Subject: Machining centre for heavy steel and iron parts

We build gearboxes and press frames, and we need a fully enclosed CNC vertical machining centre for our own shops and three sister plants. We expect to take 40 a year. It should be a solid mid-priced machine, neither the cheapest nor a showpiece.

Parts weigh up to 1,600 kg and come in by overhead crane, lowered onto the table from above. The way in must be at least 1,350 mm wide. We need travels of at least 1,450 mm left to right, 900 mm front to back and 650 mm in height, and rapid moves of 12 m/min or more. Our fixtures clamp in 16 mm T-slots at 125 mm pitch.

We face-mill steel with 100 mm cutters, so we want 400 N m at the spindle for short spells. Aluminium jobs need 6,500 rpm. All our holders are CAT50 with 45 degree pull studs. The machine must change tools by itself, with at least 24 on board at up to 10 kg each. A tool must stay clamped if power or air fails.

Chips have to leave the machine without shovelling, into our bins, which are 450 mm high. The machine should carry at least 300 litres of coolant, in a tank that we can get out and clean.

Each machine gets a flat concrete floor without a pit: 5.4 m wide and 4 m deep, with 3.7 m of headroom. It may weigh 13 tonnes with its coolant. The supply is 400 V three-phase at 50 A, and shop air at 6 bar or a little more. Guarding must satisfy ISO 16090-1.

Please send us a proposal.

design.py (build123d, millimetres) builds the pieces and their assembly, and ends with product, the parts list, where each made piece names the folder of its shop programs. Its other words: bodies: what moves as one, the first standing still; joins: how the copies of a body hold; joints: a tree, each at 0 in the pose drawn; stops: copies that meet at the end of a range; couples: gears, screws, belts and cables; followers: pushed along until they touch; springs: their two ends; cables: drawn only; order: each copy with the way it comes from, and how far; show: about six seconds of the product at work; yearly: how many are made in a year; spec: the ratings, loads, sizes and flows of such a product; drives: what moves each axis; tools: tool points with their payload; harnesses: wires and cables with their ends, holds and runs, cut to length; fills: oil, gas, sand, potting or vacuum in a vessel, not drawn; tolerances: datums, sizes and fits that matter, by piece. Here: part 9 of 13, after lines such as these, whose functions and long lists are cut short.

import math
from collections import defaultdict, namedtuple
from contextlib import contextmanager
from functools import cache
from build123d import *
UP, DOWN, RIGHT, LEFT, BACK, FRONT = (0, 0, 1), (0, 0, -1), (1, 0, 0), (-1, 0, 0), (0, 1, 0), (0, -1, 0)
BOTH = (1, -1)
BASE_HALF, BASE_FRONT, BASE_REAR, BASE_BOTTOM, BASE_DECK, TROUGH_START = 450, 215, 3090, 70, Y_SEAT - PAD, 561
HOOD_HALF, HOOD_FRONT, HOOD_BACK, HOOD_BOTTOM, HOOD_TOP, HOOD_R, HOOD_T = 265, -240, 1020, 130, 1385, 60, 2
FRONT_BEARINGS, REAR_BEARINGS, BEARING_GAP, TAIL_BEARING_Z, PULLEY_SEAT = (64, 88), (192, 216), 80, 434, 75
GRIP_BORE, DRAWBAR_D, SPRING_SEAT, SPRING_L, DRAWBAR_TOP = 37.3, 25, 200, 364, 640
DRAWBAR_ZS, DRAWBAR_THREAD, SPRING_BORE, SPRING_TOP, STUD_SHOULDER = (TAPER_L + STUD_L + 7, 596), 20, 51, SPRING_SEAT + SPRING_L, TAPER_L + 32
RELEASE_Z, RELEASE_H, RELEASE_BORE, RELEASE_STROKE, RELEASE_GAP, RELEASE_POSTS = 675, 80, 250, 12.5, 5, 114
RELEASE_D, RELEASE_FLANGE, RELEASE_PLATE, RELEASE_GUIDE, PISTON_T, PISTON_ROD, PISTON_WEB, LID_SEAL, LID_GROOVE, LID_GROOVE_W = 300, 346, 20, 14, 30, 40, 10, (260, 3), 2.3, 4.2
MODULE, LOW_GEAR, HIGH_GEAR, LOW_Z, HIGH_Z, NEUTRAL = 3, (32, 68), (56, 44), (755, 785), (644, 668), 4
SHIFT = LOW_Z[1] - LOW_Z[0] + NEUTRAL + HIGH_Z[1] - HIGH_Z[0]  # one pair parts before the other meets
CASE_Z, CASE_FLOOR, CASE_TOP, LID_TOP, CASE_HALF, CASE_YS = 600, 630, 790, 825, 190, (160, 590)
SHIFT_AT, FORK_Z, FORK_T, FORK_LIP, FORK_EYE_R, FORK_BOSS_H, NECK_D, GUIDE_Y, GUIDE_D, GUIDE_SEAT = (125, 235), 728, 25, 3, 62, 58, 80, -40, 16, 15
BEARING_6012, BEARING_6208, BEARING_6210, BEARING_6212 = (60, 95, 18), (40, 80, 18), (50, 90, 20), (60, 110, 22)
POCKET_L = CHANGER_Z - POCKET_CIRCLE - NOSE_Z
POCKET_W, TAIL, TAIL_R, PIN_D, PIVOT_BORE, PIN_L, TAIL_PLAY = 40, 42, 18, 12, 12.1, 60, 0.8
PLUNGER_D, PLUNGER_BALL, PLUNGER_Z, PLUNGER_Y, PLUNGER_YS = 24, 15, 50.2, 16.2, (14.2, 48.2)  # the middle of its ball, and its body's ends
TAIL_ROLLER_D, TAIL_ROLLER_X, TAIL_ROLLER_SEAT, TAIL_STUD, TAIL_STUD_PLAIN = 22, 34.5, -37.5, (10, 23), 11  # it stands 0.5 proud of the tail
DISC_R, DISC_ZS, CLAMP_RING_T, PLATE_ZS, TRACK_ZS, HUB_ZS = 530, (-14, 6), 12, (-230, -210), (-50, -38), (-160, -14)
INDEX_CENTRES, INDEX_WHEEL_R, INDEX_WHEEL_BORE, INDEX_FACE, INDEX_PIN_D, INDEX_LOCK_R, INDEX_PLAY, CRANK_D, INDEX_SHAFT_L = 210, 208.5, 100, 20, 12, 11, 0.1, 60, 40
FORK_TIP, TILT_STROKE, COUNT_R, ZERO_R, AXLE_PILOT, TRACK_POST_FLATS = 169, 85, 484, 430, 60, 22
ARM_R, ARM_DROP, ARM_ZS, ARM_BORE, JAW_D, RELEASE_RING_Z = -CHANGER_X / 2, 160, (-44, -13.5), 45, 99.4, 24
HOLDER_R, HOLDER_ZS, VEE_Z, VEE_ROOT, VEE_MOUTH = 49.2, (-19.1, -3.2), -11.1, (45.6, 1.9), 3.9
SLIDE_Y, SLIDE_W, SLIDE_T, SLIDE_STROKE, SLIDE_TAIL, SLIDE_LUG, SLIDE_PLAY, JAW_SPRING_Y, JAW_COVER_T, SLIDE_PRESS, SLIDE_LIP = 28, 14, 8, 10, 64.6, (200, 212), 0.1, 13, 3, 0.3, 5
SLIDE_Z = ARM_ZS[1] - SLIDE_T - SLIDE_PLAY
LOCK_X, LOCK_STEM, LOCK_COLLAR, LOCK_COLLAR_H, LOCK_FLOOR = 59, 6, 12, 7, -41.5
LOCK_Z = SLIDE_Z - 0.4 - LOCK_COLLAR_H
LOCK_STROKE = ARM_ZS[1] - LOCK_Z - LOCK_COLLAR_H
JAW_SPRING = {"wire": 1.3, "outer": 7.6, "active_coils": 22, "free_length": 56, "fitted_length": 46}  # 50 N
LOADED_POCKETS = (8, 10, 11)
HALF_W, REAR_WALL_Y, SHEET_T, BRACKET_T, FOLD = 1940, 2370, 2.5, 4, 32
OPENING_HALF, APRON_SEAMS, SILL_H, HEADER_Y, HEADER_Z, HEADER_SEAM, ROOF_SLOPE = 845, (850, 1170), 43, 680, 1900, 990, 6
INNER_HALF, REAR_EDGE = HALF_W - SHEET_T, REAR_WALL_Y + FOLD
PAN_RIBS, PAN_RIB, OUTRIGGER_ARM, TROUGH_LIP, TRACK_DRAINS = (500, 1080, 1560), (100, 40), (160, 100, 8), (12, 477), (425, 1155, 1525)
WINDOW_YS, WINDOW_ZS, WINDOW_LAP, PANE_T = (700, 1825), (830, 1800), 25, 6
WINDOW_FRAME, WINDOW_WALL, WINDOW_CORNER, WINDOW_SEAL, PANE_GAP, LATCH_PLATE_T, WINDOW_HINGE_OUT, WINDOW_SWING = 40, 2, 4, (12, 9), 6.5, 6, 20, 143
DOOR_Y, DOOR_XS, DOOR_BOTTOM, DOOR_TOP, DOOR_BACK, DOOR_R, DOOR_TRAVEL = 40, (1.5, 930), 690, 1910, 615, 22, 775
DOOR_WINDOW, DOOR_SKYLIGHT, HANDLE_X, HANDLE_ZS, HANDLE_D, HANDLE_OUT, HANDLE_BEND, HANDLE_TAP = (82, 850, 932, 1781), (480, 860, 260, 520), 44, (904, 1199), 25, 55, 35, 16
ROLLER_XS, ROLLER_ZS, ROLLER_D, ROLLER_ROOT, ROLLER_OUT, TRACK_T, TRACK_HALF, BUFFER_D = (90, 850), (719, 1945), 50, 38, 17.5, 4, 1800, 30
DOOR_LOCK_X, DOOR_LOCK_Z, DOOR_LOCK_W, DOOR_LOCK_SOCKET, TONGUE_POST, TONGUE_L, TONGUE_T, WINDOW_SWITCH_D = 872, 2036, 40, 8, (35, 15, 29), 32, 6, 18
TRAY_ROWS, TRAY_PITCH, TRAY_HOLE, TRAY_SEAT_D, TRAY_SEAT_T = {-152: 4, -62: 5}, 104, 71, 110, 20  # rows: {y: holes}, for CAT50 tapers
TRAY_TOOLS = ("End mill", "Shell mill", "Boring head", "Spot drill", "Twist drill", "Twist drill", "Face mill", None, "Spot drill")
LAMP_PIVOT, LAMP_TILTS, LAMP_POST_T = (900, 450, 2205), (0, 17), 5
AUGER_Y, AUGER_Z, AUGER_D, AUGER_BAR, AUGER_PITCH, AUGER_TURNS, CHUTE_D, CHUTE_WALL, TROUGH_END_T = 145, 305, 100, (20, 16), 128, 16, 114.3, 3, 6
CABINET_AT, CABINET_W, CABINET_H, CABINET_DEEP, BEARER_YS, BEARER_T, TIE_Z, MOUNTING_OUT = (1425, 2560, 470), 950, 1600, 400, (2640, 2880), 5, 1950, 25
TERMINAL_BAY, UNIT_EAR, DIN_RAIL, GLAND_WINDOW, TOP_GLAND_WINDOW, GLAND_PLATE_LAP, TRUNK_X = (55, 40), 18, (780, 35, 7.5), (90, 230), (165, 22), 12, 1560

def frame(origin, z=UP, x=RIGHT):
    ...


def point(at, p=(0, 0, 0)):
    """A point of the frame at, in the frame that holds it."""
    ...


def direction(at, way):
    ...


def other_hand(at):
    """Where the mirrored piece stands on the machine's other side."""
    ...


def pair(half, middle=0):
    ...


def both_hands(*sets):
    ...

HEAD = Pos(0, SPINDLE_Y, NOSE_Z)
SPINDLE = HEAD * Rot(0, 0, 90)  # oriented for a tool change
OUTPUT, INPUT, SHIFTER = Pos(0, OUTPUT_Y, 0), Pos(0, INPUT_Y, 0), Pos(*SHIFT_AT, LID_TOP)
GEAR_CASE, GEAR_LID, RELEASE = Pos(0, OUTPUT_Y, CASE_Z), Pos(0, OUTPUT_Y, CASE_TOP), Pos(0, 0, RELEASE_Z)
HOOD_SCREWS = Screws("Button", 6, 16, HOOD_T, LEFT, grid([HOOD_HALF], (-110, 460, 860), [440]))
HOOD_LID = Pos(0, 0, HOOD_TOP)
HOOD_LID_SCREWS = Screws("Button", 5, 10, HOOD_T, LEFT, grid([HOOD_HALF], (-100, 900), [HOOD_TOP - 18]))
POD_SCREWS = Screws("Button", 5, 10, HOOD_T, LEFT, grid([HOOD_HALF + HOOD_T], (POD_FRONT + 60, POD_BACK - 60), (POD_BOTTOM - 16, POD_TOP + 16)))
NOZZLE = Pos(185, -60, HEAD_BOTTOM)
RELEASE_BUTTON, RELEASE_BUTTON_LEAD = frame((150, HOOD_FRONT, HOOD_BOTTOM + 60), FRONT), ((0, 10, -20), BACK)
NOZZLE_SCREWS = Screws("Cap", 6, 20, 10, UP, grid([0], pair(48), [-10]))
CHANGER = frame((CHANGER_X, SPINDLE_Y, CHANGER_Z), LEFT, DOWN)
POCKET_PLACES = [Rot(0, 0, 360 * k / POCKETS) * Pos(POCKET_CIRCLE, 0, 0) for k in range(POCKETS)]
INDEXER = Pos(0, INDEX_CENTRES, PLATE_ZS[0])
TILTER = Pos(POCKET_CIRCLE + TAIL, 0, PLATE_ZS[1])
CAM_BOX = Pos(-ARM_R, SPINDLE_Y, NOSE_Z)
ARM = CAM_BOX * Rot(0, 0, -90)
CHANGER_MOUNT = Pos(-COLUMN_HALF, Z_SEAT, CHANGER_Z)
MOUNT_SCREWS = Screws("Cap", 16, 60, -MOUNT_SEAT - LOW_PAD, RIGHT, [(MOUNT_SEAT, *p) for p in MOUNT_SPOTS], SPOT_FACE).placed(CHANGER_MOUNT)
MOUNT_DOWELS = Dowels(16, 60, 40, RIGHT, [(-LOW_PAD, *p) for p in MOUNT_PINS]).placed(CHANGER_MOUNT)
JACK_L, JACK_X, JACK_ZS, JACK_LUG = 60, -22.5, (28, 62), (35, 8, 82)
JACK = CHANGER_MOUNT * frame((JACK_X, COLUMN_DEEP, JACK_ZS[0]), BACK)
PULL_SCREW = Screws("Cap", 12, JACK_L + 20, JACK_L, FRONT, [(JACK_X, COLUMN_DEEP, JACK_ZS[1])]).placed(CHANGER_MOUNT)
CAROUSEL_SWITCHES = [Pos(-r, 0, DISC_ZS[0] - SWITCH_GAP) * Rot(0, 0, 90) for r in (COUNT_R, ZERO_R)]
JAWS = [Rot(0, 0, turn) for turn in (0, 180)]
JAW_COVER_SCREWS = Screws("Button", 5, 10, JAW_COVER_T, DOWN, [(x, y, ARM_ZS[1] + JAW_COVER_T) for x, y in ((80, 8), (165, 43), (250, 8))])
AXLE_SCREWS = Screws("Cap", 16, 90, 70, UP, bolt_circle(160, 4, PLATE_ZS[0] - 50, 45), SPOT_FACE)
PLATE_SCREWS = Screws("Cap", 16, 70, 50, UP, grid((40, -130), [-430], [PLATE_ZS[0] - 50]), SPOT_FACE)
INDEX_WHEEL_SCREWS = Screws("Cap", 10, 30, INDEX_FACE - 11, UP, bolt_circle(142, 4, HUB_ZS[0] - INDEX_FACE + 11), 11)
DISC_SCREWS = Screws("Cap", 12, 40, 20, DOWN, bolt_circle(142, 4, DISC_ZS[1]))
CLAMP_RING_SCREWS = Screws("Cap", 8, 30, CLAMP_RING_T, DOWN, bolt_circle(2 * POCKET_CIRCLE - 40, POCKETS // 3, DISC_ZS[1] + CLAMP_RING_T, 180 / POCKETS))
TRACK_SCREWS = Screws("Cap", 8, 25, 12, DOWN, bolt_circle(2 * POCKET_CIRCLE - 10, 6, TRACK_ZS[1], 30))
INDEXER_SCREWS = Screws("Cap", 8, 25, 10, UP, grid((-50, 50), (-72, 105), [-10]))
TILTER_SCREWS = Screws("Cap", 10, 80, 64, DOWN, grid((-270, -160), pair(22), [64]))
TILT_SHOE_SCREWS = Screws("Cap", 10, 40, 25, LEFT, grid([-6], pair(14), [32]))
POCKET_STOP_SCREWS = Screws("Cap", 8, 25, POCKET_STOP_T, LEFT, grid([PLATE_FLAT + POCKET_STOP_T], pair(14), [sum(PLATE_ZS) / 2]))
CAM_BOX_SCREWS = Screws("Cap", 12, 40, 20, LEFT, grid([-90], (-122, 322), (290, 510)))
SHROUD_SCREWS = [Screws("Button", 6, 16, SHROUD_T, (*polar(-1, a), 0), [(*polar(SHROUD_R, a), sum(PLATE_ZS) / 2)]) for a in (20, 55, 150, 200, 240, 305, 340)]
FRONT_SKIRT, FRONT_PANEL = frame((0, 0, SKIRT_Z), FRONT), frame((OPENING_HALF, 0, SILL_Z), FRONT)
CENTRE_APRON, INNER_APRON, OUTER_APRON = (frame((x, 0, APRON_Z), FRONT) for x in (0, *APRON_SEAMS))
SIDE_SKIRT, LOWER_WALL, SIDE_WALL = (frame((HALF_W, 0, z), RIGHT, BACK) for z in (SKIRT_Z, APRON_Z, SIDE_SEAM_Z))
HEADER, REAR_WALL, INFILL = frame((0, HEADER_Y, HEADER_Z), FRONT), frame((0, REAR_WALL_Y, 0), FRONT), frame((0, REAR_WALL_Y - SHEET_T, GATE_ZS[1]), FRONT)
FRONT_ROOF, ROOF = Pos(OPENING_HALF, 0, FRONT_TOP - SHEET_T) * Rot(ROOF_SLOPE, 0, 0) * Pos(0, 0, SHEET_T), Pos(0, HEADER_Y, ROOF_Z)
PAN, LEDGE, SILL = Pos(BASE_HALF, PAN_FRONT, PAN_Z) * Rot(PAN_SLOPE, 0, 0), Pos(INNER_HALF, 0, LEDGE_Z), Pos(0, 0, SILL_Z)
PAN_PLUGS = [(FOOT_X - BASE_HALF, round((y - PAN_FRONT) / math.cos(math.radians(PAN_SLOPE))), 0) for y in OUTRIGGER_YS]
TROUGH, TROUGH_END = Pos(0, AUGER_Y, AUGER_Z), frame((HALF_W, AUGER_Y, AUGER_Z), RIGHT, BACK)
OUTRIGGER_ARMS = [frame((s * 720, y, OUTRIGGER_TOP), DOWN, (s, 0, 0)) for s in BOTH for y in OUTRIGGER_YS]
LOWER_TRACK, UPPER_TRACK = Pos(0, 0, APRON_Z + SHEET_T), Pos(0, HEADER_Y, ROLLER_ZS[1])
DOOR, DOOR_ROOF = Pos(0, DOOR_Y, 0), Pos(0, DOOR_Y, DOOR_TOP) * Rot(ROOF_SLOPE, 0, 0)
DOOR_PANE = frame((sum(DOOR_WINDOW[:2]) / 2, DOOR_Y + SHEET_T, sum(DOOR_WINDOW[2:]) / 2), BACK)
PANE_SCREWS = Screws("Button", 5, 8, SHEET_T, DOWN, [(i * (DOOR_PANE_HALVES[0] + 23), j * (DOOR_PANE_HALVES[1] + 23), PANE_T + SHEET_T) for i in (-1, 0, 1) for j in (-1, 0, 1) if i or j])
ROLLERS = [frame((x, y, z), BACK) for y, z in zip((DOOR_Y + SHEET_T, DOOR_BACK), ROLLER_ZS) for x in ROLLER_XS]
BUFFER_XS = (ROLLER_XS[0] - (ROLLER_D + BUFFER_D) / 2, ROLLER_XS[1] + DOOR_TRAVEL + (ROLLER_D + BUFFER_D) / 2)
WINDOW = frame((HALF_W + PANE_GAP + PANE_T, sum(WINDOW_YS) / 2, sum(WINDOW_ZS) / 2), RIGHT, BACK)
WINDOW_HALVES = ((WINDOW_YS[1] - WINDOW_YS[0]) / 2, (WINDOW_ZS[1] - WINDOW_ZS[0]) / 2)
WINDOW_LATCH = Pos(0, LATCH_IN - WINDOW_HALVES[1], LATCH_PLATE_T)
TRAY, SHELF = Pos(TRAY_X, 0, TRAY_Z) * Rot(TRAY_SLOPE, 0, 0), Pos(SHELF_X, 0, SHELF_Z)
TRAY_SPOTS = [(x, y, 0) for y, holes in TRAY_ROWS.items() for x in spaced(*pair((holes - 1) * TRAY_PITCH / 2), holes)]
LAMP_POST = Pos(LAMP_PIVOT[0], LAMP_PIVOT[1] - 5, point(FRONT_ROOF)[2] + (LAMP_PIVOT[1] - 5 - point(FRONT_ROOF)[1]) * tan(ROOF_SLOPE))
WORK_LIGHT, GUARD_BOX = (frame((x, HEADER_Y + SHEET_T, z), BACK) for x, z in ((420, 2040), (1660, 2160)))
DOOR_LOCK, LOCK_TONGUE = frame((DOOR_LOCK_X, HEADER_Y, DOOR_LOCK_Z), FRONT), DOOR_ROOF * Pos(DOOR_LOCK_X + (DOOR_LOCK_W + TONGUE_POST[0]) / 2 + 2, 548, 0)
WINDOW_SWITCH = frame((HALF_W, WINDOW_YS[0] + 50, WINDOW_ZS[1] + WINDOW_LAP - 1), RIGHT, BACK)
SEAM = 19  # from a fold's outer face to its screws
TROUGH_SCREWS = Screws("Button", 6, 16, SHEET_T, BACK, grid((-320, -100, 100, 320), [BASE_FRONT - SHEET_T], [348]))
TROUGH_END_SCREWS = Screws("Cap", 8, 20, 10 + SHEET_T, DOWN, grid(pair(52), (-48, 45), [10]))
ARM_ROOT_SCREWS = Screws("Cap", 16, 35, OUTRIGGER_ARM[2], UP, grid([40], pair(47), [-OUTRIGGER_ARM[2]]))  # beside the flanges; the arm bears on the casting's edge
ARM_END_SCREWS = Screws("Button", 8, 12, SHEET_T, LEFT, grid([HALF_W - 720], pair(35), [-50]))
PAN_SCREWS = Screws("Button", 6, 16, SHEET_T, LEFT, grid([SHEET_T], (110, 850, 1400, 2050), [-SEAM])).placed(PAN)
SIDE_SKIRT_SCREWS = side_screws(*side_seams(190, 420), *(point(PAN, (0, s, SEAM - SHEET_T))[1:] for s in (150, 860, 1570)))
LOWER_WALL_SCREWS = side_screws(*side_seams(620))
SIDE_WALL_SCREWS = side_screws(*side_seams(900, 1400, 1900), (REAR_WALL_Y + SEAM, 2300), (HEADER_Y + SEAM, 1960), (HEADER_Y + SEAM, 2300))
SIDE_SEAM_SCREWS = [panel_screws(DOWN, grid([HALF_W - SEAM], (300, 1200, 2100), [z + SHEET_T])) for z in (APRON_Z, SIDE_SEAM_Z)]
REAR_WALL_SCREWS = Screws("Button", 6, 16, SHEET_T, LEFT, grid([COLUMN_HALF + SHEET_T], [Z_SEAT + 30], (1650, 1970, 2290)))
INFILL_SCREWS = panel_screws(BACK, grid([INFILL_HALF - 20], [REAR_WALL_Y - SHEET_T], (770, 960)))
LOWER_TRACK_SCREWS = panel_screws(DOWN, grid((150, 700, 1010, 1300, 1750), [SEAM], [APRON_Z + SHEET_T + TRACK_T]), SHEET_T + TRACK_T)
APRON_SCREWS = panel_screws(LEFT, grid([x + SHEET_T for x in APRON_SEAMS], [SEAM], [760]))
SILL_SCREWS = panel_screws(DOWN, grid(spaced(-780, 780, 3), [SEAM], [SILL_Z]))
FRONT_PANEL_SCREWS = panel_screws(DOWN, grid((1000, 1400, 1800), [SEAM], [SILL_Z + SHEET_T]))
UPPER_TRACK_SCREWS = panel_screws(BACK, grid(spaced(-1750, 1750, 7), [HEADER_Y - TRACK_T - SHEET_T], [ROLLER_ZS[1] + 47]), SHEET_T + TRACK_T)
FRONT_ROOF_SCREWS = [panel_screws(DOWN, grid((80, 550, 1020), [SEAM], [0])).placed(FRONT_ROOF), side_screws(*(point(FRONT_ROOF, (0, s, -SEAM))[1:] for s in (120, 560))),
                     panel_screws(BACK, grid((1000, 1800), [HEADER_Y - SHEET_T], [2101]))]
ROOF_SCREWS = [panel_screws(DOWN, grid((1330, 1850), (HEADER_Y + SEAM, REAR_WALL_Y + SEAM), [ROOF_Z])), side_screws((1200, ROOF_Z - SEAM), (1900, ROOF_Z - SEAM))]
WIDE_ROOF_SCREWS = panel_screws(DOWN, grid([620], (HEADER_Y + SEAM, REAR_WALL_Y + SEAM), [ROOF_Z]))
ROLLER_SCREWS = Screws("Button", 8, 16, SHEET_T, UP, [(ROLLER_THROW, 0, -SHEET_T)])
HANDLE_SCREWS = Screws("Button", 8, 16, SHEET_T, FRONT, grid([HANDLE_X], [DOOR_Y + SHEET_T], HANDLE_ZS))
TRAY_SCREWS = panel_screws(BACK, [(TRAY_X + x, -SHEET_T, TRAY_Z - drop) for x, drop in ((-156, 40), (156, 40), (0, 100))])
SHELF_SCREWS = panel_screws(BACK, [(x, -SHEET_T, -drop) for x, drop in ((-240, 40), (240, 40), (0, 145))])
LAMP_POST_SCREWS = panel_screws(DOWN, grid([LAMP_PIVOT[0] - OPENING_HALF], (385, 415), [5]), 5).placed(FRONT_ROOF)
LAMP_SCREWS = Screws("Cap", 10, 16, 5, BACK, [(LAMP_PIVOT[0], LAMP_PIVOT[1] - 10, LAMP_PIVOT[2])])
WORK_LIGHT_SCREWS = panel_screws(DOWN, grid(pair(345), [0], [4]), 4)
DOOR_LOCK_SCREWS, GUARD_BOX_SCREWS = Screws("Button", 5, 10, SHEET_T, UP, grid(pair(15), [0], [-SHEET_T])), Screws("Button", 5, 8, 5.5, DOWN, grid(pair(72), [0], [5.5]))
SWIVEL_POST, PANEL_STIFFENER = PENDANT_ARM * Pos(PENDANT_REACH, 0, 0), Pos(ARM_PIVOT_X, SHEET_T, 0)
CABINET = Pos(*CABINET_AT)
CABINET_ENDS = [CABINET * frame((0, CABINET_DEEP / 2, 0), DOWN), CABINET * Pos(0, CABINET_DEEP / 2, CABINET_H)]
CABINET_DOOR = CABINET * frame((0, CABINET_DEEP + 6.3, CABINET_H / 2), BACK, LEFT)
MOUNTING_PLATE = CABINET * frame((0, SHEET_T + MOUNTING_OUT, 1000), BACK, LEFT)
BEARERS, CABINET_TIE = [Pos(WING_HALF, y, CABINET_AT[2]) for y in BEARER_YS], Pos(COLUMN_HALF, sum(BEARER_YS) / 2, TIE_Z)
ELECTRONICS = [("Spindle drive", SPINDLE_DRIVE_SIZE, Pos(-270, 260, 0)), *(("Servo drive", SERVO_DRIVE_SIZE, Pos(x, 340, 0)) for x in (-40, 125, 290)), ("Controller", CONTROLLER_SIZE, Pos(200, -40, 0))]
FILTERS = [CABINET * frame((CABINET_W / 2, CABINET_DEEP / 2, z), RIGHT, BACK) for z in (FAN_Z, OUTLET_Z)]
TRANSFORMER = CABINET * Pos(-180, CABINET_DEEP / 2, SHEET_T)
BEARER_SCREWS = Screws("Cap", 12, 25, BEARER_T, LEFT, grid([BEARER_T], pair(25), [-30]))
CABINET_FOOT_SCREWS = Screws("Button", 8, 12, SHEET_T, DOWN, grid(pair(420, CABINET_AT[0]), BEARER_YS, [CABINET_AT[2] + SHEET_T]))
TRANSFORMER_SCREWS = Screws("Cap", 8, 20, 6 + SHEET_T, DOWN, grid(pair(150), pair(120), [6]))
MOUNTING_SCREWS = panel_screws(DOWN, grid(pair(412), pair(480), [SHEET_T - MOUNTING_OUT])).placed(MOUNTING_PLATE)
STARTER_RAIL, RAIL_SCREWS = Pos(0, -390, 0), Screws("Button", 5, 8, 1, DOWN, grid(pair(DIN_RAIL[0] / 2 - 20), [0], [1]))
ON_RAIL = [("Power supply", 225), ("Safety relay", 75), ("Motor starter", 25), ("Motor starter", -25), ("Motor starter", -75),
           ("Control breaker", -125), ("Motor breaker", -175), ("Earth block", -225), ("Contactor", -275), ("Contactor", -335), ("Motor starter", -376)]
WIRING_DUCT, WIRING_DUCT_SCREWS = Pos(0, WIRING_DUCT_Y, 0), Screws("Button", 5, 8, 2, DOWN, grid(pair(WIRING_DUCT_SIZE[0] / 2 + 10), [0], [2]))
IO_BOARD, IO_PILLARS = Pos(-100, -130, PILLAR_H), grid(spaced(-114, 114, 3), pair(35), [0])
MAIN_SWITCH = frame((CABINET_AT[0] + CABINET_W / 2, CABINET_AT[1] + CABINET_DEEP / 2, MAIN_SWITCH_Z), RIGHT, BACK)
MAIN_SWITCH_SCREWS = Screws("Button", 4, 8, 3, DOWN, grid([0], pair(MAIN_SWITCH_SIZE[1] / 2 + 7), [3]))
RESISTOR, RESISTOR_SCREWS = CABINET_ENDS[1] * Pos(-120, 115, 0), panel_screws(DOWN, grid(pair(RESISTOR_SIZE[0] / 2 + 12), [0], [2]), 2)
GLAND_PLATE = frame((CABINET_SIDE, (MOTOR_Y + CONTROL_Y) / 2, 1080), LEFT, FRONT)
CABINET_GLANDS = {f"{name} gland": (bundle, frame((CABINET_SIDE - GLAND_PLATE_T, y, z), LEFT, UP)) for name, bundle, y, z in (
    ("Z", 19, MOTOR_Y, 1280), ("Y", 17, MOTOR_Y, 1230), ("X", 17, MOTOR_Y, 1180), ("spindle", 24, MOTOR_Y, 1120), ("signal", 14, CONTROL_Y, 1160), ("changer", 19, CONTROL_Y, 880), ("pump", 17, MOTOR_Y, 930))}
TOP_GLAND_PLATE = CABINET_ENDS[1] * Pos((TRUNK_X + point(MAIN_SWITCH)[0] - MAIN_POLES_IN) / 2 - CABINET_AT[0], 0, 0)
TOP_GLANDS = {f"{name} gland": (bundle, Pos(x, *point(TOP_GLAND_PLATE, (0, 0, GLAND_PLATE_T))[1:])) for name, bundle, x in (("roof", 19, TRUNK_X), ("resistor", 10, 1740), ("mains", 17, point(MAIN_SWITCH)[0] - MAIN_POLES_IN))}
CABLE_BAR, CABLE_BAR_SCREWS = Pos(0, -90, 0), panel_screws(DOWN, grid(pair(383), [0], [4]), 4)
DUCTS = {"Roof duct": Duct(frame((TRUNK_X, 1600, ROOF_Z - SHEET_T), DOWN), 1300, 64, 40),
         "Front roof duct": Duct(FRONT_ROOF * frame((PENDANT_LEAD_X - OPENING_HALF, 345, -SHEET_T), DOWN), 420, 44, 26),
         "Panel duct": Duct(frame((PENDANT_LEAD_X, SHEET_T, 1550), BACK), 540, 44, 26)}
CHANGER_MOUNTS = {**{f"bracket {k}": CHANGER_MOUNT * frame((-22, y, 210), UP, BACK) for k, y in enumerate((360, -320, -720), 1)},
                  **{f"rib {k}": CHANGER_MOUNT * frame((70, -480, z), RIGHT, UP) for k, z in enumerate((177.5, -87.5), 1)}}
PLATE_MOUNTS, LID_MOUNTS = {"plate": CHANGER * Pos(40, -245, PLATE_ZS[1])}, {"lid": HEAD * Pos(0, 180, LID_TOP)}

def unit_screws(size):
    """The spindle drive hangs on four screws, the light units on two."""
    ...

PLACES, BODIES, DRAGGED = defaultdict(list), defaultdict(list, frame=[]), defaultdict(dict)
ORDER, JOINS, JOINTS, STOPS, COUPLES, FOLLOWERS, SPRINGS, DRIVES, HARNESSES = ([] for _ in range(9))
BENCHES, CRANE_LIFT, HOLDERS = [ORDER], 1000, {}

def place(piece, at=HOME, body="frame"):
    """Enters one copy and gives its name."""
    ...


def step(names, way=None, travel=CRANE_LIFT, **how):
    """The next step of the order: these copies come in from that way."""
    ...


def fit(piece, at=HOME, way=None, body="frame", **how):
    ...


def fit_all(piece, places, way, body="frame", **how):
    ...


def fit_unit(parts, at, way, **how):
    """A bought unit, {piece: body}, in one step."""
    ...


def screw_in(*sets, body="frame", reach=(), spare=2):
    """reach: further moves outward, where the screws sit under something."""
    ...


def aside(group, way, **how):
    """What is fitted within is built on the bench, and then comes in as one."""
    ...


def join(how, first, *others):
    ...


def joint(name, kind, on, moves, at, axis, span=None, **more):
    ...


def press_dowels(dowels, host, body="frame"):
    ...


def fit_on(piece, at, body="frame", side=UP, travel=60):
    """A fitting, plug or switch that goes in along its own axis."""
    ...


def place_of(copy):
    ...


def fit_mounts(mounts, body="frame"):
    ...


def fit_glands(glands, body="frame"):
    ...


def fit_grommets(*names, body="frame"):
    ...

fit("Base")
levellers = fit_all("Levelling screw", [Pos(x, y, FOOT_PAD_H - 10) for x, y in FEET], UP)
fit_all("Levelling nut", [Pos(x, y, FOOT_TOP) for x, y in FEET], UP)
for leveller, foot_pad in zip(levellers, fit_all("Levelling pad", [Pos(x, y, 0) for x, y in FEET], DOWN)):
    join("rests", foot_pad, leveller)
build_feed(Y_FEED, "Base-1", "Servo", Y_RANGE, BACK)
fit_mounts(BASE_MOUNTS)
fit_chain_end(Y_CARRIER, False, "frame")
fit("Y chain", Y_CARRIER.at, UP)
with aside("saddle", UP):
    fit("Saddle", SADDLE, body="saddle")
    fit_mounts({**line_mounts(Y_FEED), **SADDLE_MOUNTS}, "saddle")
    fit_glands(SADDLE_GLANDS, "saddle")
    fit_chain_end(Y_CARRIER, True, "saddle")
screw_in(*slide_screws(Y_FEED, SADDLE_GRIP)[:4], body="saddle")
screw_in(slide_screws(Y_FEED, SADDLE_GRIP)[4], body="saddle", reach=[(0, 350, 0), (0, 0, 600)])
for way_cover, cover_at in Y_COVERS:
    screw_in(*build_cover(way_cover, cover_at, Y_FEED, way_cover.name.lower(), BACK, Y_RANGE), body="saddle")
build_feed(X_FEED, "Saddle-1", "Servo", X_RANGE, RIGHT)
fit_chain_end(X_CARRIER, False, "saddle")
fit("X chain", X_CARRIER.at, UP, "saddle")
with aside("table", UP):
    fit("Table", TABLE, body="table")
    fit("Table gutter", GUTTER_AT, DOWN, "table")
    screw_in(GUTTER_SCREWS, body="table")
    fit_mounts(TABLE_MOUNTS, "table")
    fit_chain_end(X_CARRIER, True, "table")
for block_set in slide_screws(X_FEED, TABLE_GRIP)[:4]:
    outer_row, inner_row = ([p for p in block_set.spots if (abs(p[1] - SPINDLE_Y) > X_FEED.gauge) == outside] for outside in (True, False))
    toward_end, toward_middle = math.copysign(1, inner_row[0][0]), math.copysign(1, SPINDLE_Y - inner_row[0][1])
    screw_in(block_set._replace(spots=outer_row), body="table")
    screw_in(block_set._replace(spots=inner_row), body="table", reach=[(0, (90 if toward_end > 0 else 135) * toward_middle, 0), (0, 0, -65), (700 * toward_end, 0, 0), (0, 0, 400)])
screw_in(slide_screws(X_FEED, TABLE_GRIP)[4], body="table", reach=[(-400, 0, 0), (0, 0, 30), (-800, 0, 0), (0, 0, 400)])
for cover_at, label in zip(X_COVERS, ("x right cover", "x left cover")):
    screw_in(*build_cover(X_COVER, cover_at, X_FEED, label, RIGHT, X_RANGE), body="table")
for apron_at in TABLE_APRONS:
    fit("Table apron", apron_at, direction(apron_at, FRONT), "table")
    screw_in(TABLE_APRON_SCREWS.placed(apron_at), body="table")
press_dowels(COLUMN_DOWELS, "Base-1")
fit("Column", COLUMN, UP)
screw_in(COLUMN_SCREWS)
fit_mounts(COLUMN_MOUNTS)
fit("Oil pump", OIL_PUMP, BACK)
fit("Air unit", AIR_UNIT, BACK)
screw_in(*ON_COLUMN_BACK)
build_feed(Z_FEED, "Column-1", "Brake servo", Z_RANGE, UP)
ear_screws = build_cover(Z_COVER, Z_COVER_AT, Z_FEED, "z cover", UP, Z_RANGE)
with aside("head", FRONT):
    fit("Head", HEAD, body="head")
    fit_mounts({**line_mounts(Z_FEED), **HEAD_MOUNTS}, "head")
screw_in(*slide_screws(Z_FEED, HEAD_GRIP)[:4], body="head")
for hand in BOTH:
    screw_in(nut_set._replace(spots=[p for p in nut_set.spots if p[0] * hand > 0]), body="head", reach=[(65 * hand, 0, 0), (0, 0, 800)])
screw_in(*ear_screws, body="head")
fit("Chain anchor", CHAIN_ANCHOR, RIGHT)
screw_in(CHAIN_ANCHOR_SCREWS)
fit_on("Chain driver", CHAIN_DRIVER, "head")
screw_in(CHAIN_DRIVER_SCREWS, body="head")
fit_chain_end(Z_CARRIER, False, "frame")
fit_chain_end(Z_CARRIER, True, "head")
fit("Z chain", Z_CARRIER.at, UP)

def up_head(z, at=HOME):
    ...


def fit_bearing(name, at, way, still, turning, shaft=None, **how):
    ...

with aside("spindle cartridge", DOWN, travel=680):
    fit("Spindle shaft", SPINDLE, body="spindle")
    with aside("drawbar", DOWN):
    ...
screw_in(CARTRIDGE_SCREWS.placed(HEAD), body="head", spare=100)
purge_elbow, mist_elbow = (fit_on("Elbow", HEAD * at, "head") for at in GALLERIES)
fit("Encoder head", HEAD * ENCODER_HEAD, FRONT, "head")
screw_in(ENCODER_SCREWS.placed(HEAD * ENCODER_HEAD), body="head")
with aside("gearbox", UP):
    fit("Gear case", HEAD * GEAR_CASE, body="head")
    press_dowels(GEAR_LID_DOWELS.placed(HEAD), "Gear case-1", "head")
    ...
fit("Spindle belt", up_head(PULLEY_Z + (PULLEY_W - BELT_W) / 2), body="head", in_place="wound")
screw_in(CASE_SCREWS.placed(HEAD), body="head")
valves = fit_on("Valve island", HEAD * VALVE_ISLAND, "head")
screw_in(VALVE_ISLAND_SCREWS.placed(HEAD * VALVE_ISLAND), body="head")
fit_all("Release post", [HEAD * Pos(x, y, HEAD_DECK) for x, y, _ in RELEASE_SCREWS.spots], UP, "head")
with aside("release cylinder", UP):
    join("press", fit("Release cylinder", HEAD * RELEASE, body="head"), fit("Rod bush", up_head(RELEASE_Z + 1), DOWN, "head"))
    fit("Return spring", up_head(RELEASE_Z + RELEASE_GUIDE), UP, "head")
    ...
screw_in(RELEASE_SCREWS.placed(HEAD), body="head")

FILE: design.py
fit("Face mill", SPINDLE, DOWN, "drawbar", travel=250)
join("snap", "Face mill-1", "Gripper-1")
fit("Coolant nozzle", HEAD * NOZZLE, DOWN, "head", travel=300)
screw_in(NOZZLE_SCREWS.placed(HEAD * NOZZLE), body="head")
with aside("head cover", FRONT, travel=1400):
    fit("Head cover", HEAD, body="head")
    fit_on("Release button", HEAD * RELEASE_BUTTON, "head")
    fit_on("Device nut", HEAD * RELEASE_BUTTON * Pos(0, 0, -HOOD_T - 6), "head", DOWN)
screw_in(*(s.placed(HEAD) for s in both_hands(HOOD_SCREWS)), body="head")
fit("Head cover lid", HEAD * HOOD_LID, UP, "head")
screw_in(*(s.placed(HEAD) for s in both_hands(HOOD_LID_SCREWS)), body="head")
with aside("valve pod", RIGHT):
    join("weld", fit("Valve pod", HEAD, body="head"), fit("Valve pod end", HEAD, FRONT, "head"), fit("Valve pod back", HEAD, BACK, "head"))
screw_in(POD_SCREWS.placed(HEAD), body="head")

joint("spindle", "hinge", "head", "spindle", point(up_head(FRONT_BEARINGS[1])), DOWN)
joint("output shaft", "hinge", "head", "output shaft", point(up_head(CASE_FLOOR, OUTPUT)), DOWN)
joint("spindle motor", "hinge", "head", "spindle motor", point(up_head(LID_TOP, INPUT)), DOWN)
joint("gear shift", "slide", "head", "shift rod", point(HEAD * SHIFTER), DOWN, (0, SHIFT))
joint("sliding cluster", "slide", "output shaft", "sliding cluster", point(up_head(FORK_Z, OUTPUT)), DOWN, (0, SHIFT))
joint("tool release", "slide", "head", "release piston", point(HEAD * RELEASE), DOWN, (0, RELEASE_STROKE))
joint("drawbar", "slide", "spindle", "drawbar", point(up_head(SPRING_SEAT)), DOWN, (0, RELEASE_STROKE - RELEASE_GAP))
COUPLES += [{"follows": "output shaft", "drive": "spindle", "between": ["Drive pulley-1", "Spindle pulley-1"], "belt": "Spindle belt-1"},
            {"follows": "spindle motor", "drive": "output shaft", "ratio": -LOW_GEAR[1] / LOW_GEAR[0], "between": ["Input cluster-1", "Sliding cluster-1"]}]
FOLLOWERS += [{"joint": "sliding cluster", "between": fork_bearing[::-1], "toward": 1},
              {"joint": "drawbar", "between": ["Drawbar nut-1", "Striker bolt-1"], "toward": -1}]
SPRINGS += [{"copy": "Disc spring stack-1", "from": ["spindle", point(up_head(SPRING_SEAT))], "to": ["drawbar", point(up_head(SPRING_TOP))]},
            {"copy": "Return spring-1", "from": ["head", point(up_head(RELEASE_Z + RELEASE_GUIDE))], "to": ["release piston", point(up_head(RELEASE_Z + RELEASE_H - PISTON_WEB))]}]
# Spindle in low gear, as drawn: 143 N m (214 briefly) x 68 / 32, to 2820 rpm; high gear, 56 / 44, reaches 7500 rpm
DRIVES += [{"joint": "spindle", "by": spindle_motor, "rated": 303, "peak": 455, "speed": 16920, "brake": False},
           {"joint": "gear shift", "by": shifter, "rated": 410, "peak": 480, "speed": 100, "brake": False},
           {"joint": "tool release", "by": ["Release lid-1", "Release piston-1"], "rated": 29400, "peak": 33800, "speed": 50, "brake": False}]


# Tool changer
def build_jaw(at, slide, lock):
    """A jaw's sprung slide, and the pin that locks it once the arm has left the cam box."""
    seat, lug = (point(at, (x, JAW_SPRING_Y, SLIDE_Z + SLIDE_T / 2)) for x in (SLIDE_LUG[0] - JAW_SPRING["fitted_length"], SLIDE_LUG[0]))
    floor, collar = (point(at, (LOCK_X, SLIDE_Y, z)) for z in (LOCK_FLOOR, LOCK_Z))
    SPRINGS.append({"copy": fit("Lock spring", Pos(*floor), UP, "arm"), "from": ["arm", floor], "to": [lock, collar]})
    pin, bolt = fit("Lock pin", at * Pos(LOCK_X, SLIDE_Y, 0), UP, lock), fit("Jaw slide", at, UP, slide)
    SPRINGS.append({"copy": fit("Jaw spring", frame(seat, direction(at, RIGHT), UP), UP, "arm"), "from": ["arm", seat], "to": [slide, lug]})
    cover = fit("Jaw cover", at, UP, "arm")
    screw_in(JAW_COVER_SCREWS.placed(at), body="arm")
    joint(slide, "slide", "arm", slide, point(at, (SLIDE_LUG[0], SLIDE_Y, SLIDE_Z + SLIDE_T / 2)), direction(at, LEFT), (0, SLIDE_STROKE))
    joint(lock, "slide", "arm", lock, collar, UP, (0, LOCK_STROKE), after={"arm drop": ARM_DROP})
    STOPS.extend({"joint": name, "at": end, "between": between} for name, end, between in ((slide, 0, [bolt, "Changer arm-1"]), (slide, SLIDE_STROKE, [bolt, pin]), (lock, LOCK_STROKE, [pin, cover])))
    FOLLOWERS.extend([{"joint": slide, "between": [bolt, "Face mill-1"], "toward": -1}, {"joint": lock, "between": [pin, "Cam box-1"], "toward": 1}])


press_dowels(MOUNT_DOWELS, "Column-1")
fit("Changer shim", CHANGER_MOUNT, LEFT, travel=60)
with aside("tool changer", LEFT, travel=1800):
    fit("Changer plate", CHANGER)
    fit_all("Track post", [CHANGER * Pos(x, y, PLATE_ZS[1]) for x, y, _ in TRACK_SCREWS.spots], LEFT)
    fit("Carousel axle", CHANGER, LEFT)
    fit("Changer bracket", CHANGER_MOUNT, RIGHT)
    fit_mounts({**CHANGER_MOUNTS, **PLATE_MOUNTS})
    screw_in(AXLE_SCREWS.placed(CHANGER), PLATE_SCREWS.placed(CHANGER))
    with aside("tilt unit", LEFT):
        tilter = fit_unit({"Tilt cylinder": "frame", "Tilt slide": "tilt fork"}, CHANGER * TILTER, None)
        fit("Tilt shoe", CHANGER * TILTER, DOWN, "tilt fork")
        screw_in(TILT_SHOE_SCREWS.placed(CHANGER * TILTER), body="tilt fork")
    screw_in(TILTER_SCREWS.placed(CHANGER * TILTER))
    fit("Pocket stop", CHANGER, DOWN, travel=60)
    screw_in(POCKET_STOP_SCREWS.placed(CHANGER))
    indexer = fit_unit({"Index motor case": "frame", "Index motor shaft": "index crank"}, CHANGER * INDEXER, RIGHT)
    screw_in(INDEXER_SCREWS.placed(CHANGER * INDEXER))
    join("press", indexer[1], fit("Index crank", CHANGER * INDEXER, LEFT, "index crank"))
    with aside("pocket track", LEFT):
        fit("Pocket track", CHANGER)
        for switch_at in CAROUSEL_SWITCHES:
            fit_on("Proximity switch", CHANGER * switch_at, side=DOWN)
    screw_in(TRACK_SCREWS.placed(CHANGER))
    with aside("carousel hub", LEFT):
        fit("Carousel hub", CHANGER, body="carousel")
        fit_bearing("Bearing 6212", CHANGER * Pos(0, 0, HUB_ZS[0]), RIGHT, "carousel", "frame", "Carousel axle-1")
        fit_bearing("Bearing 6212", CHANGER * Pos(0, 0, HUB_ZS[1] - BEARING_6212[2]), LEFT, "carousel", "frame", "Carousel axle-1")
        fit("Index wheel", CHANGER * Pos(0, 0, HUB_ZS[0] - INDEX_FACE), RIGHT, "carousel")
        screw_in(INDEX_WHEEL_SCREWS.placed(CHANGER), body="carousel")
    fit("Lock nut M60", CHANGER * Pos(0, 0, HUB_ZS[1]), LEFT)
    fit("Carousel disc", CHANGER, LEFT, "carousel")
    screw_in(DISC_SCREWS.placed(CHANGER), body="carousel")
    with aside("ring of pockets", LEFT):
        fit("Clamp ring", CHANGER, body="carousel")
        for number, seat in enumerate(POCKET_PLACES):
            pocket_body = "carousel" if number else "pocket"
            with aside(f"pocket {number + 1}", direction(CHANGER * seat, RIGHT), travel=200):
                fit("Pocket", CHANGER * seat, body=pocket_body)
                fit("Pocket pin", CHANGER * seat * frame((0, -PIN_L / 2, 0), BACK), direction(CHANGER * seat, BACK), "carousel", travel=100)
                fit_on("Ball plunger", CHANGER * seat * frame((0, PLUNGER_Y, PLUNGER_Z), BACK), pocket_body)
                fit_on("Tail roller", CHANGER * seat * Pos(TAIL_ROLLER_X, 0, TAIL_ROLLER_SEAT), pocket_body, DOWN)
    screw_in(CLAMP_RING_SCREWS.placed(CHANGER), body="carousel")
    cam_box = fit_unit({"Cam box": "frame", "Cam box quill": "arm quill", "Cam box shaft": "arm"}, CAM_BOX, RIGHT)
    screw_in(CAM_BOX_SCREWS.placed(CAM_BOX))
    with aside("changer arm", DOWN):
        fit("Changer arm", ARM, body="arm")
        for number, jaw in enumerate(JAWS, 1):
            build_jaw(ARM * jaw, f"jaw slide {number}", f"lock pin {number}")
    join("clamp", fit("Locking assembly", CAM_BOX * Pos(0, 0, ARM_ZS[0]), DOWN, "arm"), cam_box[2], "Changer arm-1")
    fit("Carousel shroud", CHANGER, LEFT)
    screw_in(*(s.placed(CHANGER) for s in SHROUD_SCREWS))
fit_on("Jack screw", JACK, travel=JACK_L + 10)
screw_in(PULL_SCREW, MOUNT_SCREWS)
for number in LOADED_POCKETS:
    join("snap", fit("End mill", CHANGER * POCKET_PLACES[number] * frame((0, 0, POCKET_L), DOWN, BACK), LEFT, "carousel"), f"Ball plunger-{number + 1}")

joint("carousel", "hinge", "frame", "carousel", point(CHANGER, (0, 0, HUB_ZS[1] - 11)), LEFT)
joint("index crank", "hinge", "frame", "index crank", point(CHANGER * INDEXER), RIGHT)
joint("pocket cylinder", "slide", "frame", "tilt fork", point(CHANGER * TILTER, (-200, 0, 32)), UP, (0, TILT_STROKE))
joint("pocket", "hinge", "carousel", "pocket", point(CHANGER * POCKET_PLACES[0]), FRONT, (0, 90))
joint("arm drop", "slide", "frame", "arm quill", point(CAM_BOX, (0, 0, 200)), DOWN, (0, ARM_DROP))
joint("arm swing", "hinge", "arm quill", "arm", point(CAM_BOX, (0, 0, 200)), UP, (0, 270))  # it grips at 90, fully up; the cam drops it for the other 180
FOLLOWERS.append({"joint": "carousel", "between": ["Index wheel-1", "Index crank-1"], "pushed": True})
FOLLOWERS.append({"joint": "pocket", "between": ["Pocket-1", "Tilt shoe-1"], "pushed": True})
STOPS.append({"joint": "pocket", "at": 90, "between": ["Pocket-1", "Pocket stop-1"]})
DRIVES += [{"joint": "index crank", "by": indexer, "rated": 50, "peak": 90, "speed": 360, "brake": True},
           {"joint": "pocket cylinder", "by": tilter, "rated": 990, "peak": 1180, "speed": 150, "brake": True},
           {"joint": "arm drop", "by": cam_box[:2], "rated": 1500, "peak": 3000, "speed": 300, "brake": True},
           {"joint": "arm swing", "by": cam_box[1:], "rated": 150, "peak": 300, "speed": 200, "brake": True}]

# Enclosure
HANDS = (("Right", 1), ("Left", -1))


def on_hand(at, hand):
    return at if hand > 0 else other_hand(at)


def fit_pair(name, at, way, **how):
    return [fit(f"{side} {name}", on_hand(at, hand), (hand * way[0], *way[1:]), **how) for side, hand in HANDS]


def fit_pair_with_duct(name, at, way, duct, *more):
    with aside(f"right {name}", way):
        join("weld", fit(f"Right {name}", at), fit_on(duct, DUCTS[duct].at), *(fit(*each) for each in more))
    fit(f"Left {name}", other_hand(at), way)


def part_of(screws, test):
    return screws._replace(spots=[p for p in screws.spots if test(p)])


def fit_latch(at, body, sheet, kind="latch"):
    """A quarter-turn latch, less its tongue, in a door so thick."""
    name, out, back = f"{body} {kind}", direction(at, UP), direction(at, DOWN)
    fit_unit({"Latch housing": body, "Latch barrel": name}, at, out, travel=60)
    fit("Latch nut", at * Pos(0, 0, -sheet - 5), back, body, travel=60)
    joint(name, "hinge", body, name, point(at), out, (0, 90), holds_by="hand")
    return {name: 90}


fit_all("Outrigger arm", OUTRIGGER_ARMS, UP)
for arm_at in OUTRIGGER_ARMS:
    screw_in(ARM_ROOT_SCREWS.placed(arm_at), reach=[(0, 0, 100), direction(arm_at, (1400, 0, 0))])
for side, hand in HANDS:
    with aside(f"{side.lower()} chip pan", None, path=[[0, -120, 0], [hand * 1600, 0, 0]]):
        join("weld", fit(f"{side} chip pan", on_hand(PAN, hand)), *fit_all("Pan rib", [on_hand(PAN * Pos((INNER_HALF - BASE_HALF) / 2, s, -SHEET_T), hand) for s in PAN_RIBS], DOWN))
screw_in(*both_hands(PAN_SCREWS))
fit_all("Pan plug", [on_hand(PAN * Pos(*spot), hand) for hand in BOTH for spot in PAN_PLUGS], direction(PAN, UP), travel=30)
with aside("chip trough", None, path=[[0, -2, 0], [0, 0, -10], [0, -CRANE_LIFT, 0]]):
    join("weld", *fit_pair("chip trough", TROUGH, RIGHT))
    for side, hand in HANDS:
        join("weld", f"{side} chip trough-1", fit("Trough end", on_hand(TROUGH_END, hand), (hand, 0, 0)))
screw_in(TROUGH_SCREWS)
for (side, _), wall in zip(HANDS, fit_pair("rear wall", REAR_WALL, RIGHT, travel=1600)):
    join("glue", f"{side} chip pan-1", wall)
screw_in(*both_hands(REAR_WALL_SCREWS))
join("glue", "Column-1", fit("Rear infill", INFILL, path=[[0, -200, 0], [0, 0, 550], [2700, 0, 0]]))
screw_in(*both_hands(INFILL_SCREWS))
join("glue", "Rear infill-1", fit("Gate wiper", INFILL, FRONT, travel=30))
for (side, _), side_panel in zip(HANDS, fit_pair("side skirt", SIDE_SKIRT, RIGHT)):
    join("glue", f"{side} chip pan-1", side_panel)
screw_in(*(ARM_END_SCREWS.placed(at) for at in OUTRIGGER_ARMS))
fit_pair("front skirt", FRONT_SKIRT, FRONT)
screw_in(*both_hands(SIDE_SKIRT_SCREWS))

with aside("chip auger", RIGHT, travel=4300):
    join("weld", fit("Auger hub", TROUGH_END * Pos(0, 0, -15), body="auger"), fit("Auger coil", TROUGH_END * frame((0, 0, -35), DOWN), LEFT, "auger"))
    join("weld", "Auger coil-1", fit("Auger coil", place_of("Auger coil-1") * Pos(0, 0, AUGER_TURNS * AUGER_PITCH), LEFT, "auger"))
    auger_motor = step([place("Auger motor case", TROUGH_END), place("Auger motor shaft", TROUGH_END * frame((0, 0, 0), DOWN), "auger")], RIGHT)
    join("press", "Auger hub-1", auger_motor[1])
screw_in(TROUGH_END_SCREWS.placed(TROUGH_END))

with aside("chip chute", LEFT):
    join("weld", fit("Chute flange", other_hand(TROUGH_END)), fit("Chip chute", other_hand(TROUGH_END) * Pos(0, 0, 8), LEFT))
chute_screws = TROUGH_END_SCREWS.placed(other_hand(TROUGH_END) * Pos(0, 0, -2))
screw_in(part_of(chute_screws, lambda p: p[1] < AUGER_Y), part_of(chute_screws, lambda p: p[1] > AUGER_Y))
joint("chip auger", "hinge", "frame", "auger", point(TROUGH_END), LEFT)
DRIVES.append({"joint": "chip auger", "by": auger_motor, "rated": 90, "peak": 160, "speed": 120, "brake": False})

for side, hand in HANDS:
    with aside(f"{side.lower()} lower wall", None, path=[[0, 0, 10], [hand * 200, 0, 0]]):
        join("weld", fit(f"{side} lower wall", on_hand(LOWER_WALL, hand)), fit(f"{side} drip ledge", on_hand(LEDGE, hand), (-hand, 0, 0)))
screw_in(*both_hands(SIDE_SEAM_SCREWS[0]))
fit("Centre apron", CENTRE_APRON, FRONT)
fit_pair("inner apron", INNER_APRON, FRONT)
fit_pair("outer apron", OUTER_APRON, FRONT)
screw_in(*both_hands(APRON_SCREWS, LOWER_WALL_SCREWS))
fit("Lower track", LOWER_TRACK, BACK, travel=60)
screw_in(*both_hands(LOWER_TRACK_SCREWS), reach=[(0, 25, 0), (0, 0, 400)])
fit("Door sill", SILL, UP)
screw_in(SILL_SCREWS)
for side, hand in HANDS:
    knuckles = [(hand * (HALF_W + WINDOW_HINGE_OUT), WINDOW_YS[1] + WINDOW_FRAME + 8, z) for z in pair(330, sum(WINDOW_ZS) / 2)]
    window, window_at = f"{side.lower()} window", on_hand(WINDOW, hand)
    with aside(f"{side.lower()} side wall", (hand, 0, 0)):
        join("weld", fit(f"{side} side wall", on_hand(SIDE_WALL, hand)), *fit_all("Window hinge pin half", [frame(p, UP, (-hand, 0, 0)) for p in knuckles], (hand, 0, 0)))
    join("glue", f"{side} side wall-1", fit_on("Window seal", window_at * Pos(0, 0, -PANE_T - PANE_GAP)))
    with aside(window, UP, travel=40):
        rails = [fit("Window rail", window_at * Rot(0, 0, 180) * Pos(0, WINDOW_HALVES[1], 0), body=window)]
        stiles = [fit_on("Window stile", window_at * Rot(0, 0, hand * turn) * Pos(0, WINDOW_HALVES[0], 0), window) for turn in (90, -90)]
        rails.append(fit_on("Window rail", window_at * Pos(0, WINDOW_HALVES[1], 0), window))
        for stile in stiles:
            join("weld", stile, *rails)
        join("weld", stiles[1], *fit_all("Window hinge socket half", [frame(p, UP, FRONT) for p in knuckles], BACK, window))
        join("weld", rails[0], fit("Latch plate", window_at * WINDOW_LATCH, UP, window, travel=60))
        join("glue", fit("Window pane", window_at, (-hand, 0, 0), window), *rails, *stiles)
        unlatched = fit_latch(window_at * WINDOW_LATCH, window, LATCH_PLATE_T + PANE_T)
        fit("Window latch tongue", window_at * WINDOW_LATCH, (-hand, 0, 0), f"{window} latch")
    fit_on("Window switch", on_hand(WINDOW_SWITCH, hand), side=DOWN)
    joint(window, "hinge", "frame", window, knuckles[0], (0, 0, hand), (0, WINDOW_SWING), holds_by="hand", after=unlatched)
with aside("header", FRONT):
    join("weld", fit("Centre header", HEADER), *fit_pair("header", HEADER, RIGHT))
    fit("Work light", WORK_LIGHT, BACK)
    fit_on("Guard box", GUARD_BOX)
    screw_in(WORK_LIGHT_SCREWS.placed(WORK_LIGHT), GUARD_BOX_SCREWS.placed(GUARD_BOX))
screw_in(*both_hands(SIDE_SEAM_SCREWS[1], part_of(SIDE_WALL_SCREWS, lambda p: p[1] > SEAM)))
fit("Upper track", UPPER_TRACK, FRONT)
for side, hand in HANDS:
    door, pane_at = f"{side.lower()} door", on_hand(DOOR_PANE, hand)
    buffers = fit_all("Door buffer", [frame((hand * x, HEADER_Y - TRACK_T, ROLLER_ZS[1]), FRONT) for x in BUFFER_XS], FRONT)
    with aside(door, UP, travel=1300):
        leaf = fit(f"{side} door", DOOR, body=door)
        join("weld", leaf, fit("Pane frame", pane_at, BACK, door), fit("Lock tongue", on_hand(LOCK_TONGUE, hand) * Rot(0, 0, 90 - 90 * hand), UP, door))
        fit("Door pane", pane_at, BACK, door)
        fit("Pane retainer", pane_at * Pos(0, 0, PANE_T), BACK, door)
        screw_in(PANE_SCREWS.placed(pane_at), body=door)
        join("glue", leaf, fit("Skylight", DOOR_ROOF * Pos(hand * sum(DOOR_SKYLIGHT[:2]) / 2, sum(DOOR_SKYLIGHT[2:]) / 2, 0), direction(DOOR_ROOF, UP), door))
        fit("Door handle", Pos(hand * HANDLE_X, DOOR_Y, sum(HANDLE_ZS) / 2), FRONT, door)
        rollers = fit_all("Door roller", [on_hand(at, hand) * Rot(0, 0, 90 - 90 * hand) for at in ROLLERS], BACK, door)
        screw_in(HANDLE_SCREWS if hand > 0 else HANDLE_SCREWS.left(), *(ROLLER_SCREWS.placed(place_of(roller)) for roller in rollers), body=door)
    joint(door, "slide", "frame", door, point(on_hand(ROLLERS[0], hand), (0, 0, ROLLER_OUT)), (hand, 0, 0), (0, DOOR_TRAVEL), holds_by="hand")
    STOPS += [{"joint": door, "at": at, "between": [roller, buffer]} for at, roller, buffer in zip((0, DOOR_TRAVEL), rollers[2:], buffers)]
fit("Door keeper", UPPER_TRACK, UP)
screw_in(UPPER_TRACK_SCREWS)
for side, hand in HANDS:  # with the door ajar
    fit("Door lock", on_hand(DOOR_LOCK, hand), FRONT, travel=150, aside=dict.fromkeys(BODIES[f"{side.lower()} door"], [hand * DOOR_LOCK_W, 0, 0]))
screw_in(*both_hands(DOOR_LOCK_SCREWS.placed(DOOR_LOCK)))
fit_pair_with_duct("front panel", FRONT_PANEL, FRONT, "Panel duct", ("Panel stiffener", PANEL_STIFFENER, BACK))
screw_in(*both_hands(FRONT_PANEL_SCREWS), reach=[(0, 150, 0), (0, 0, 2000)])
screw_in(*both_hands(part_of(SIDE_WALL_SCREWS, lambda p: p[1] == SEAM)))
fit_pair_with_duct("front roof", FRONT_ROOF, UP, "Front roof duct")
screw_in(*both_hands(*FRONT_ROOF_SCREWS))
fit_pair_with_duct("roof", ROOF, UP, "Roof duct")
screw_in(*both_hands(*ROOF_SCREWS), WIDE_ROOF_SCREWS)
fit_grommets("wall", "skirt", "roof", "right lamp", "left lamp", "header", "panel")
for hand, tilt in zip(BOTH, LAMP_TILTS):
    fit("Lamp post", on_hand(LAMP_POST, hand), UP)
    fit_unit({"Floodlight": "frame", "Floodlight box": "frame"}, frame((hand * LAMP_PIVOT[0], *LAMP_PIVOT[1:]), UP, (hand, 0, 0)) * Rot(0, tilt, 0), UP)
screw_in(*both_hands(LAMP_POST_SCREWS, LAMP_SCREWS))
fit("Work shelf", SHELF, FRONT)
fit("Tool tray", TRAY, FRONT)
screw_in(SHELF_SCREWS.placed(SHELF))
screw_in(TRAY_SCREWS, reach=[(0, 0, -150), (0, -400, 0)])
join("glue", "Tool tray-1", fit_on("Tray seat", TRAY))
for tool, spot in zip(TRAY_TOOLS, TRAY_SPOTS):
    if tool:
        join("rests", "Tray seat-1", fit_on(tool, TRAY * frame((*spot[:2], TRAY_SEAT_T + HOLDER_ZS[1]), DOWN), side=DOWN, travel=400))

# Cabinet
fit_all("Cabinet bearer", BEARERS, RIGHT, travel=1300)
screw_in(*(BEARER_SCREWS.placed(at) for at in BEARERS))
with aside("cabinet", BACK):
    fit("Cabinet shell", CABINET)
    knuckles = [point(CABINET_DOOR, (-CABINET_W / 2 - 8, y, -30)) for y in pair(550)]
    join("weld", "Cabinet shell-1", *fit_all("Hinge pin half", [frame(p, UP, LEFT) for p in knuckles], RIGHT), fit("Gland plate", GLAND_PLATE, LEFT))
    join("weld", "Cabinet shell-1", fit("Cabinet floor", CABINET_ENDS[0], DOWN), fit("Cabinet top", CABINET_ENDS[1], UP))
    join("weld", "Cabinet top-1", fit("Top gland plate", TOP_GLAND_PLATE, UP))
    fit_glands({**CABINET_GLANDS, **TOP_GLANDS})
    with aside("mounting plate", BACK):
        fit("Mounting plate", MOUNTING_PLATE)
        fit("DIN rail", MOUNTING_PLATE * STARTER_RAIL, BACK)
        fit("Wiring duct", MOUNTING_PLATE * WIRING_DUCT, BACK)
        screw_in(RAIL_SCREWS.placed(MOUNTING_PLATE * STARTER_RAIL), WIRING_DUCT_SCREWS.placed(MOUNTING_PLATE * WIRING_DUCT))
        join("snap", "DIN rail-1", *(fit(unit_name, MOUNTING_PLATE * STARTER_RAIL * Pos(x, 0, DIN_RAIL[2]), RIGHT) for unit_name, x in ON_RAIL))
        pillars = fit_all("Board pillar", [MOUNTING_PLATE * IO_BOARD * Pos(*p) for p in IO_PILLARS], BACK, travel=30)
        join("snap", fit_on("Input and output board", MOUNTING_PLATE * IO_BOARD), *pillars)
        for unit_name, unit_size, unit_at in ELECTRONICS:
            fit(unit_name, MOUNTING_PLATE * unit_at, BACK)
            screw_in(unit_screws(unit_size).placed(MOUNTING_PLATE * unit_at))
        fit("Cable bar", MOUNTING_PLATE * CABLE_BAR, BACK)
        screw_in(CABLE_BAR_SCREWS.placed(MOUNTING_PLATE * CABLE_BAR))
    screw_in(MOUNTING_SCREWS)
    fit_unit({"Main switch": "frame", "Main switch knob": "main switch"}, MAIN_SWITCH, RIGHT, travel=120)
    fit_on("Braking resistor", RESISTOR)
    screw_in(MAIN_SWITCH_SCREWS.placed(MAIN_SWITCH), RESISTOR_SCREWS.placed(RESISTOR))
    join("snap", "Cabinet shell-1", fit("Filter fan", FILTERS[0], RIGHT))
joint("main switch", "hinge", "frame", "main switch", point(MAIN_SWITCH), RIGHT, (0, 90), holds_by=["Main switch-1", "Main switch knob-1"])
screw_in(CABINET_FOOT_SCREWS, spare=50)
fit("Transformer", TRANSFORMER, path=[[0, 0, 45], [0, 800, 0]])
screw_in(TRANSFORMER_SCREWS.placed(TRANSFORMER), spare=350)
fit_grommets("floor")
fit("Cabinet tie", CABINET_TIE, BACK)
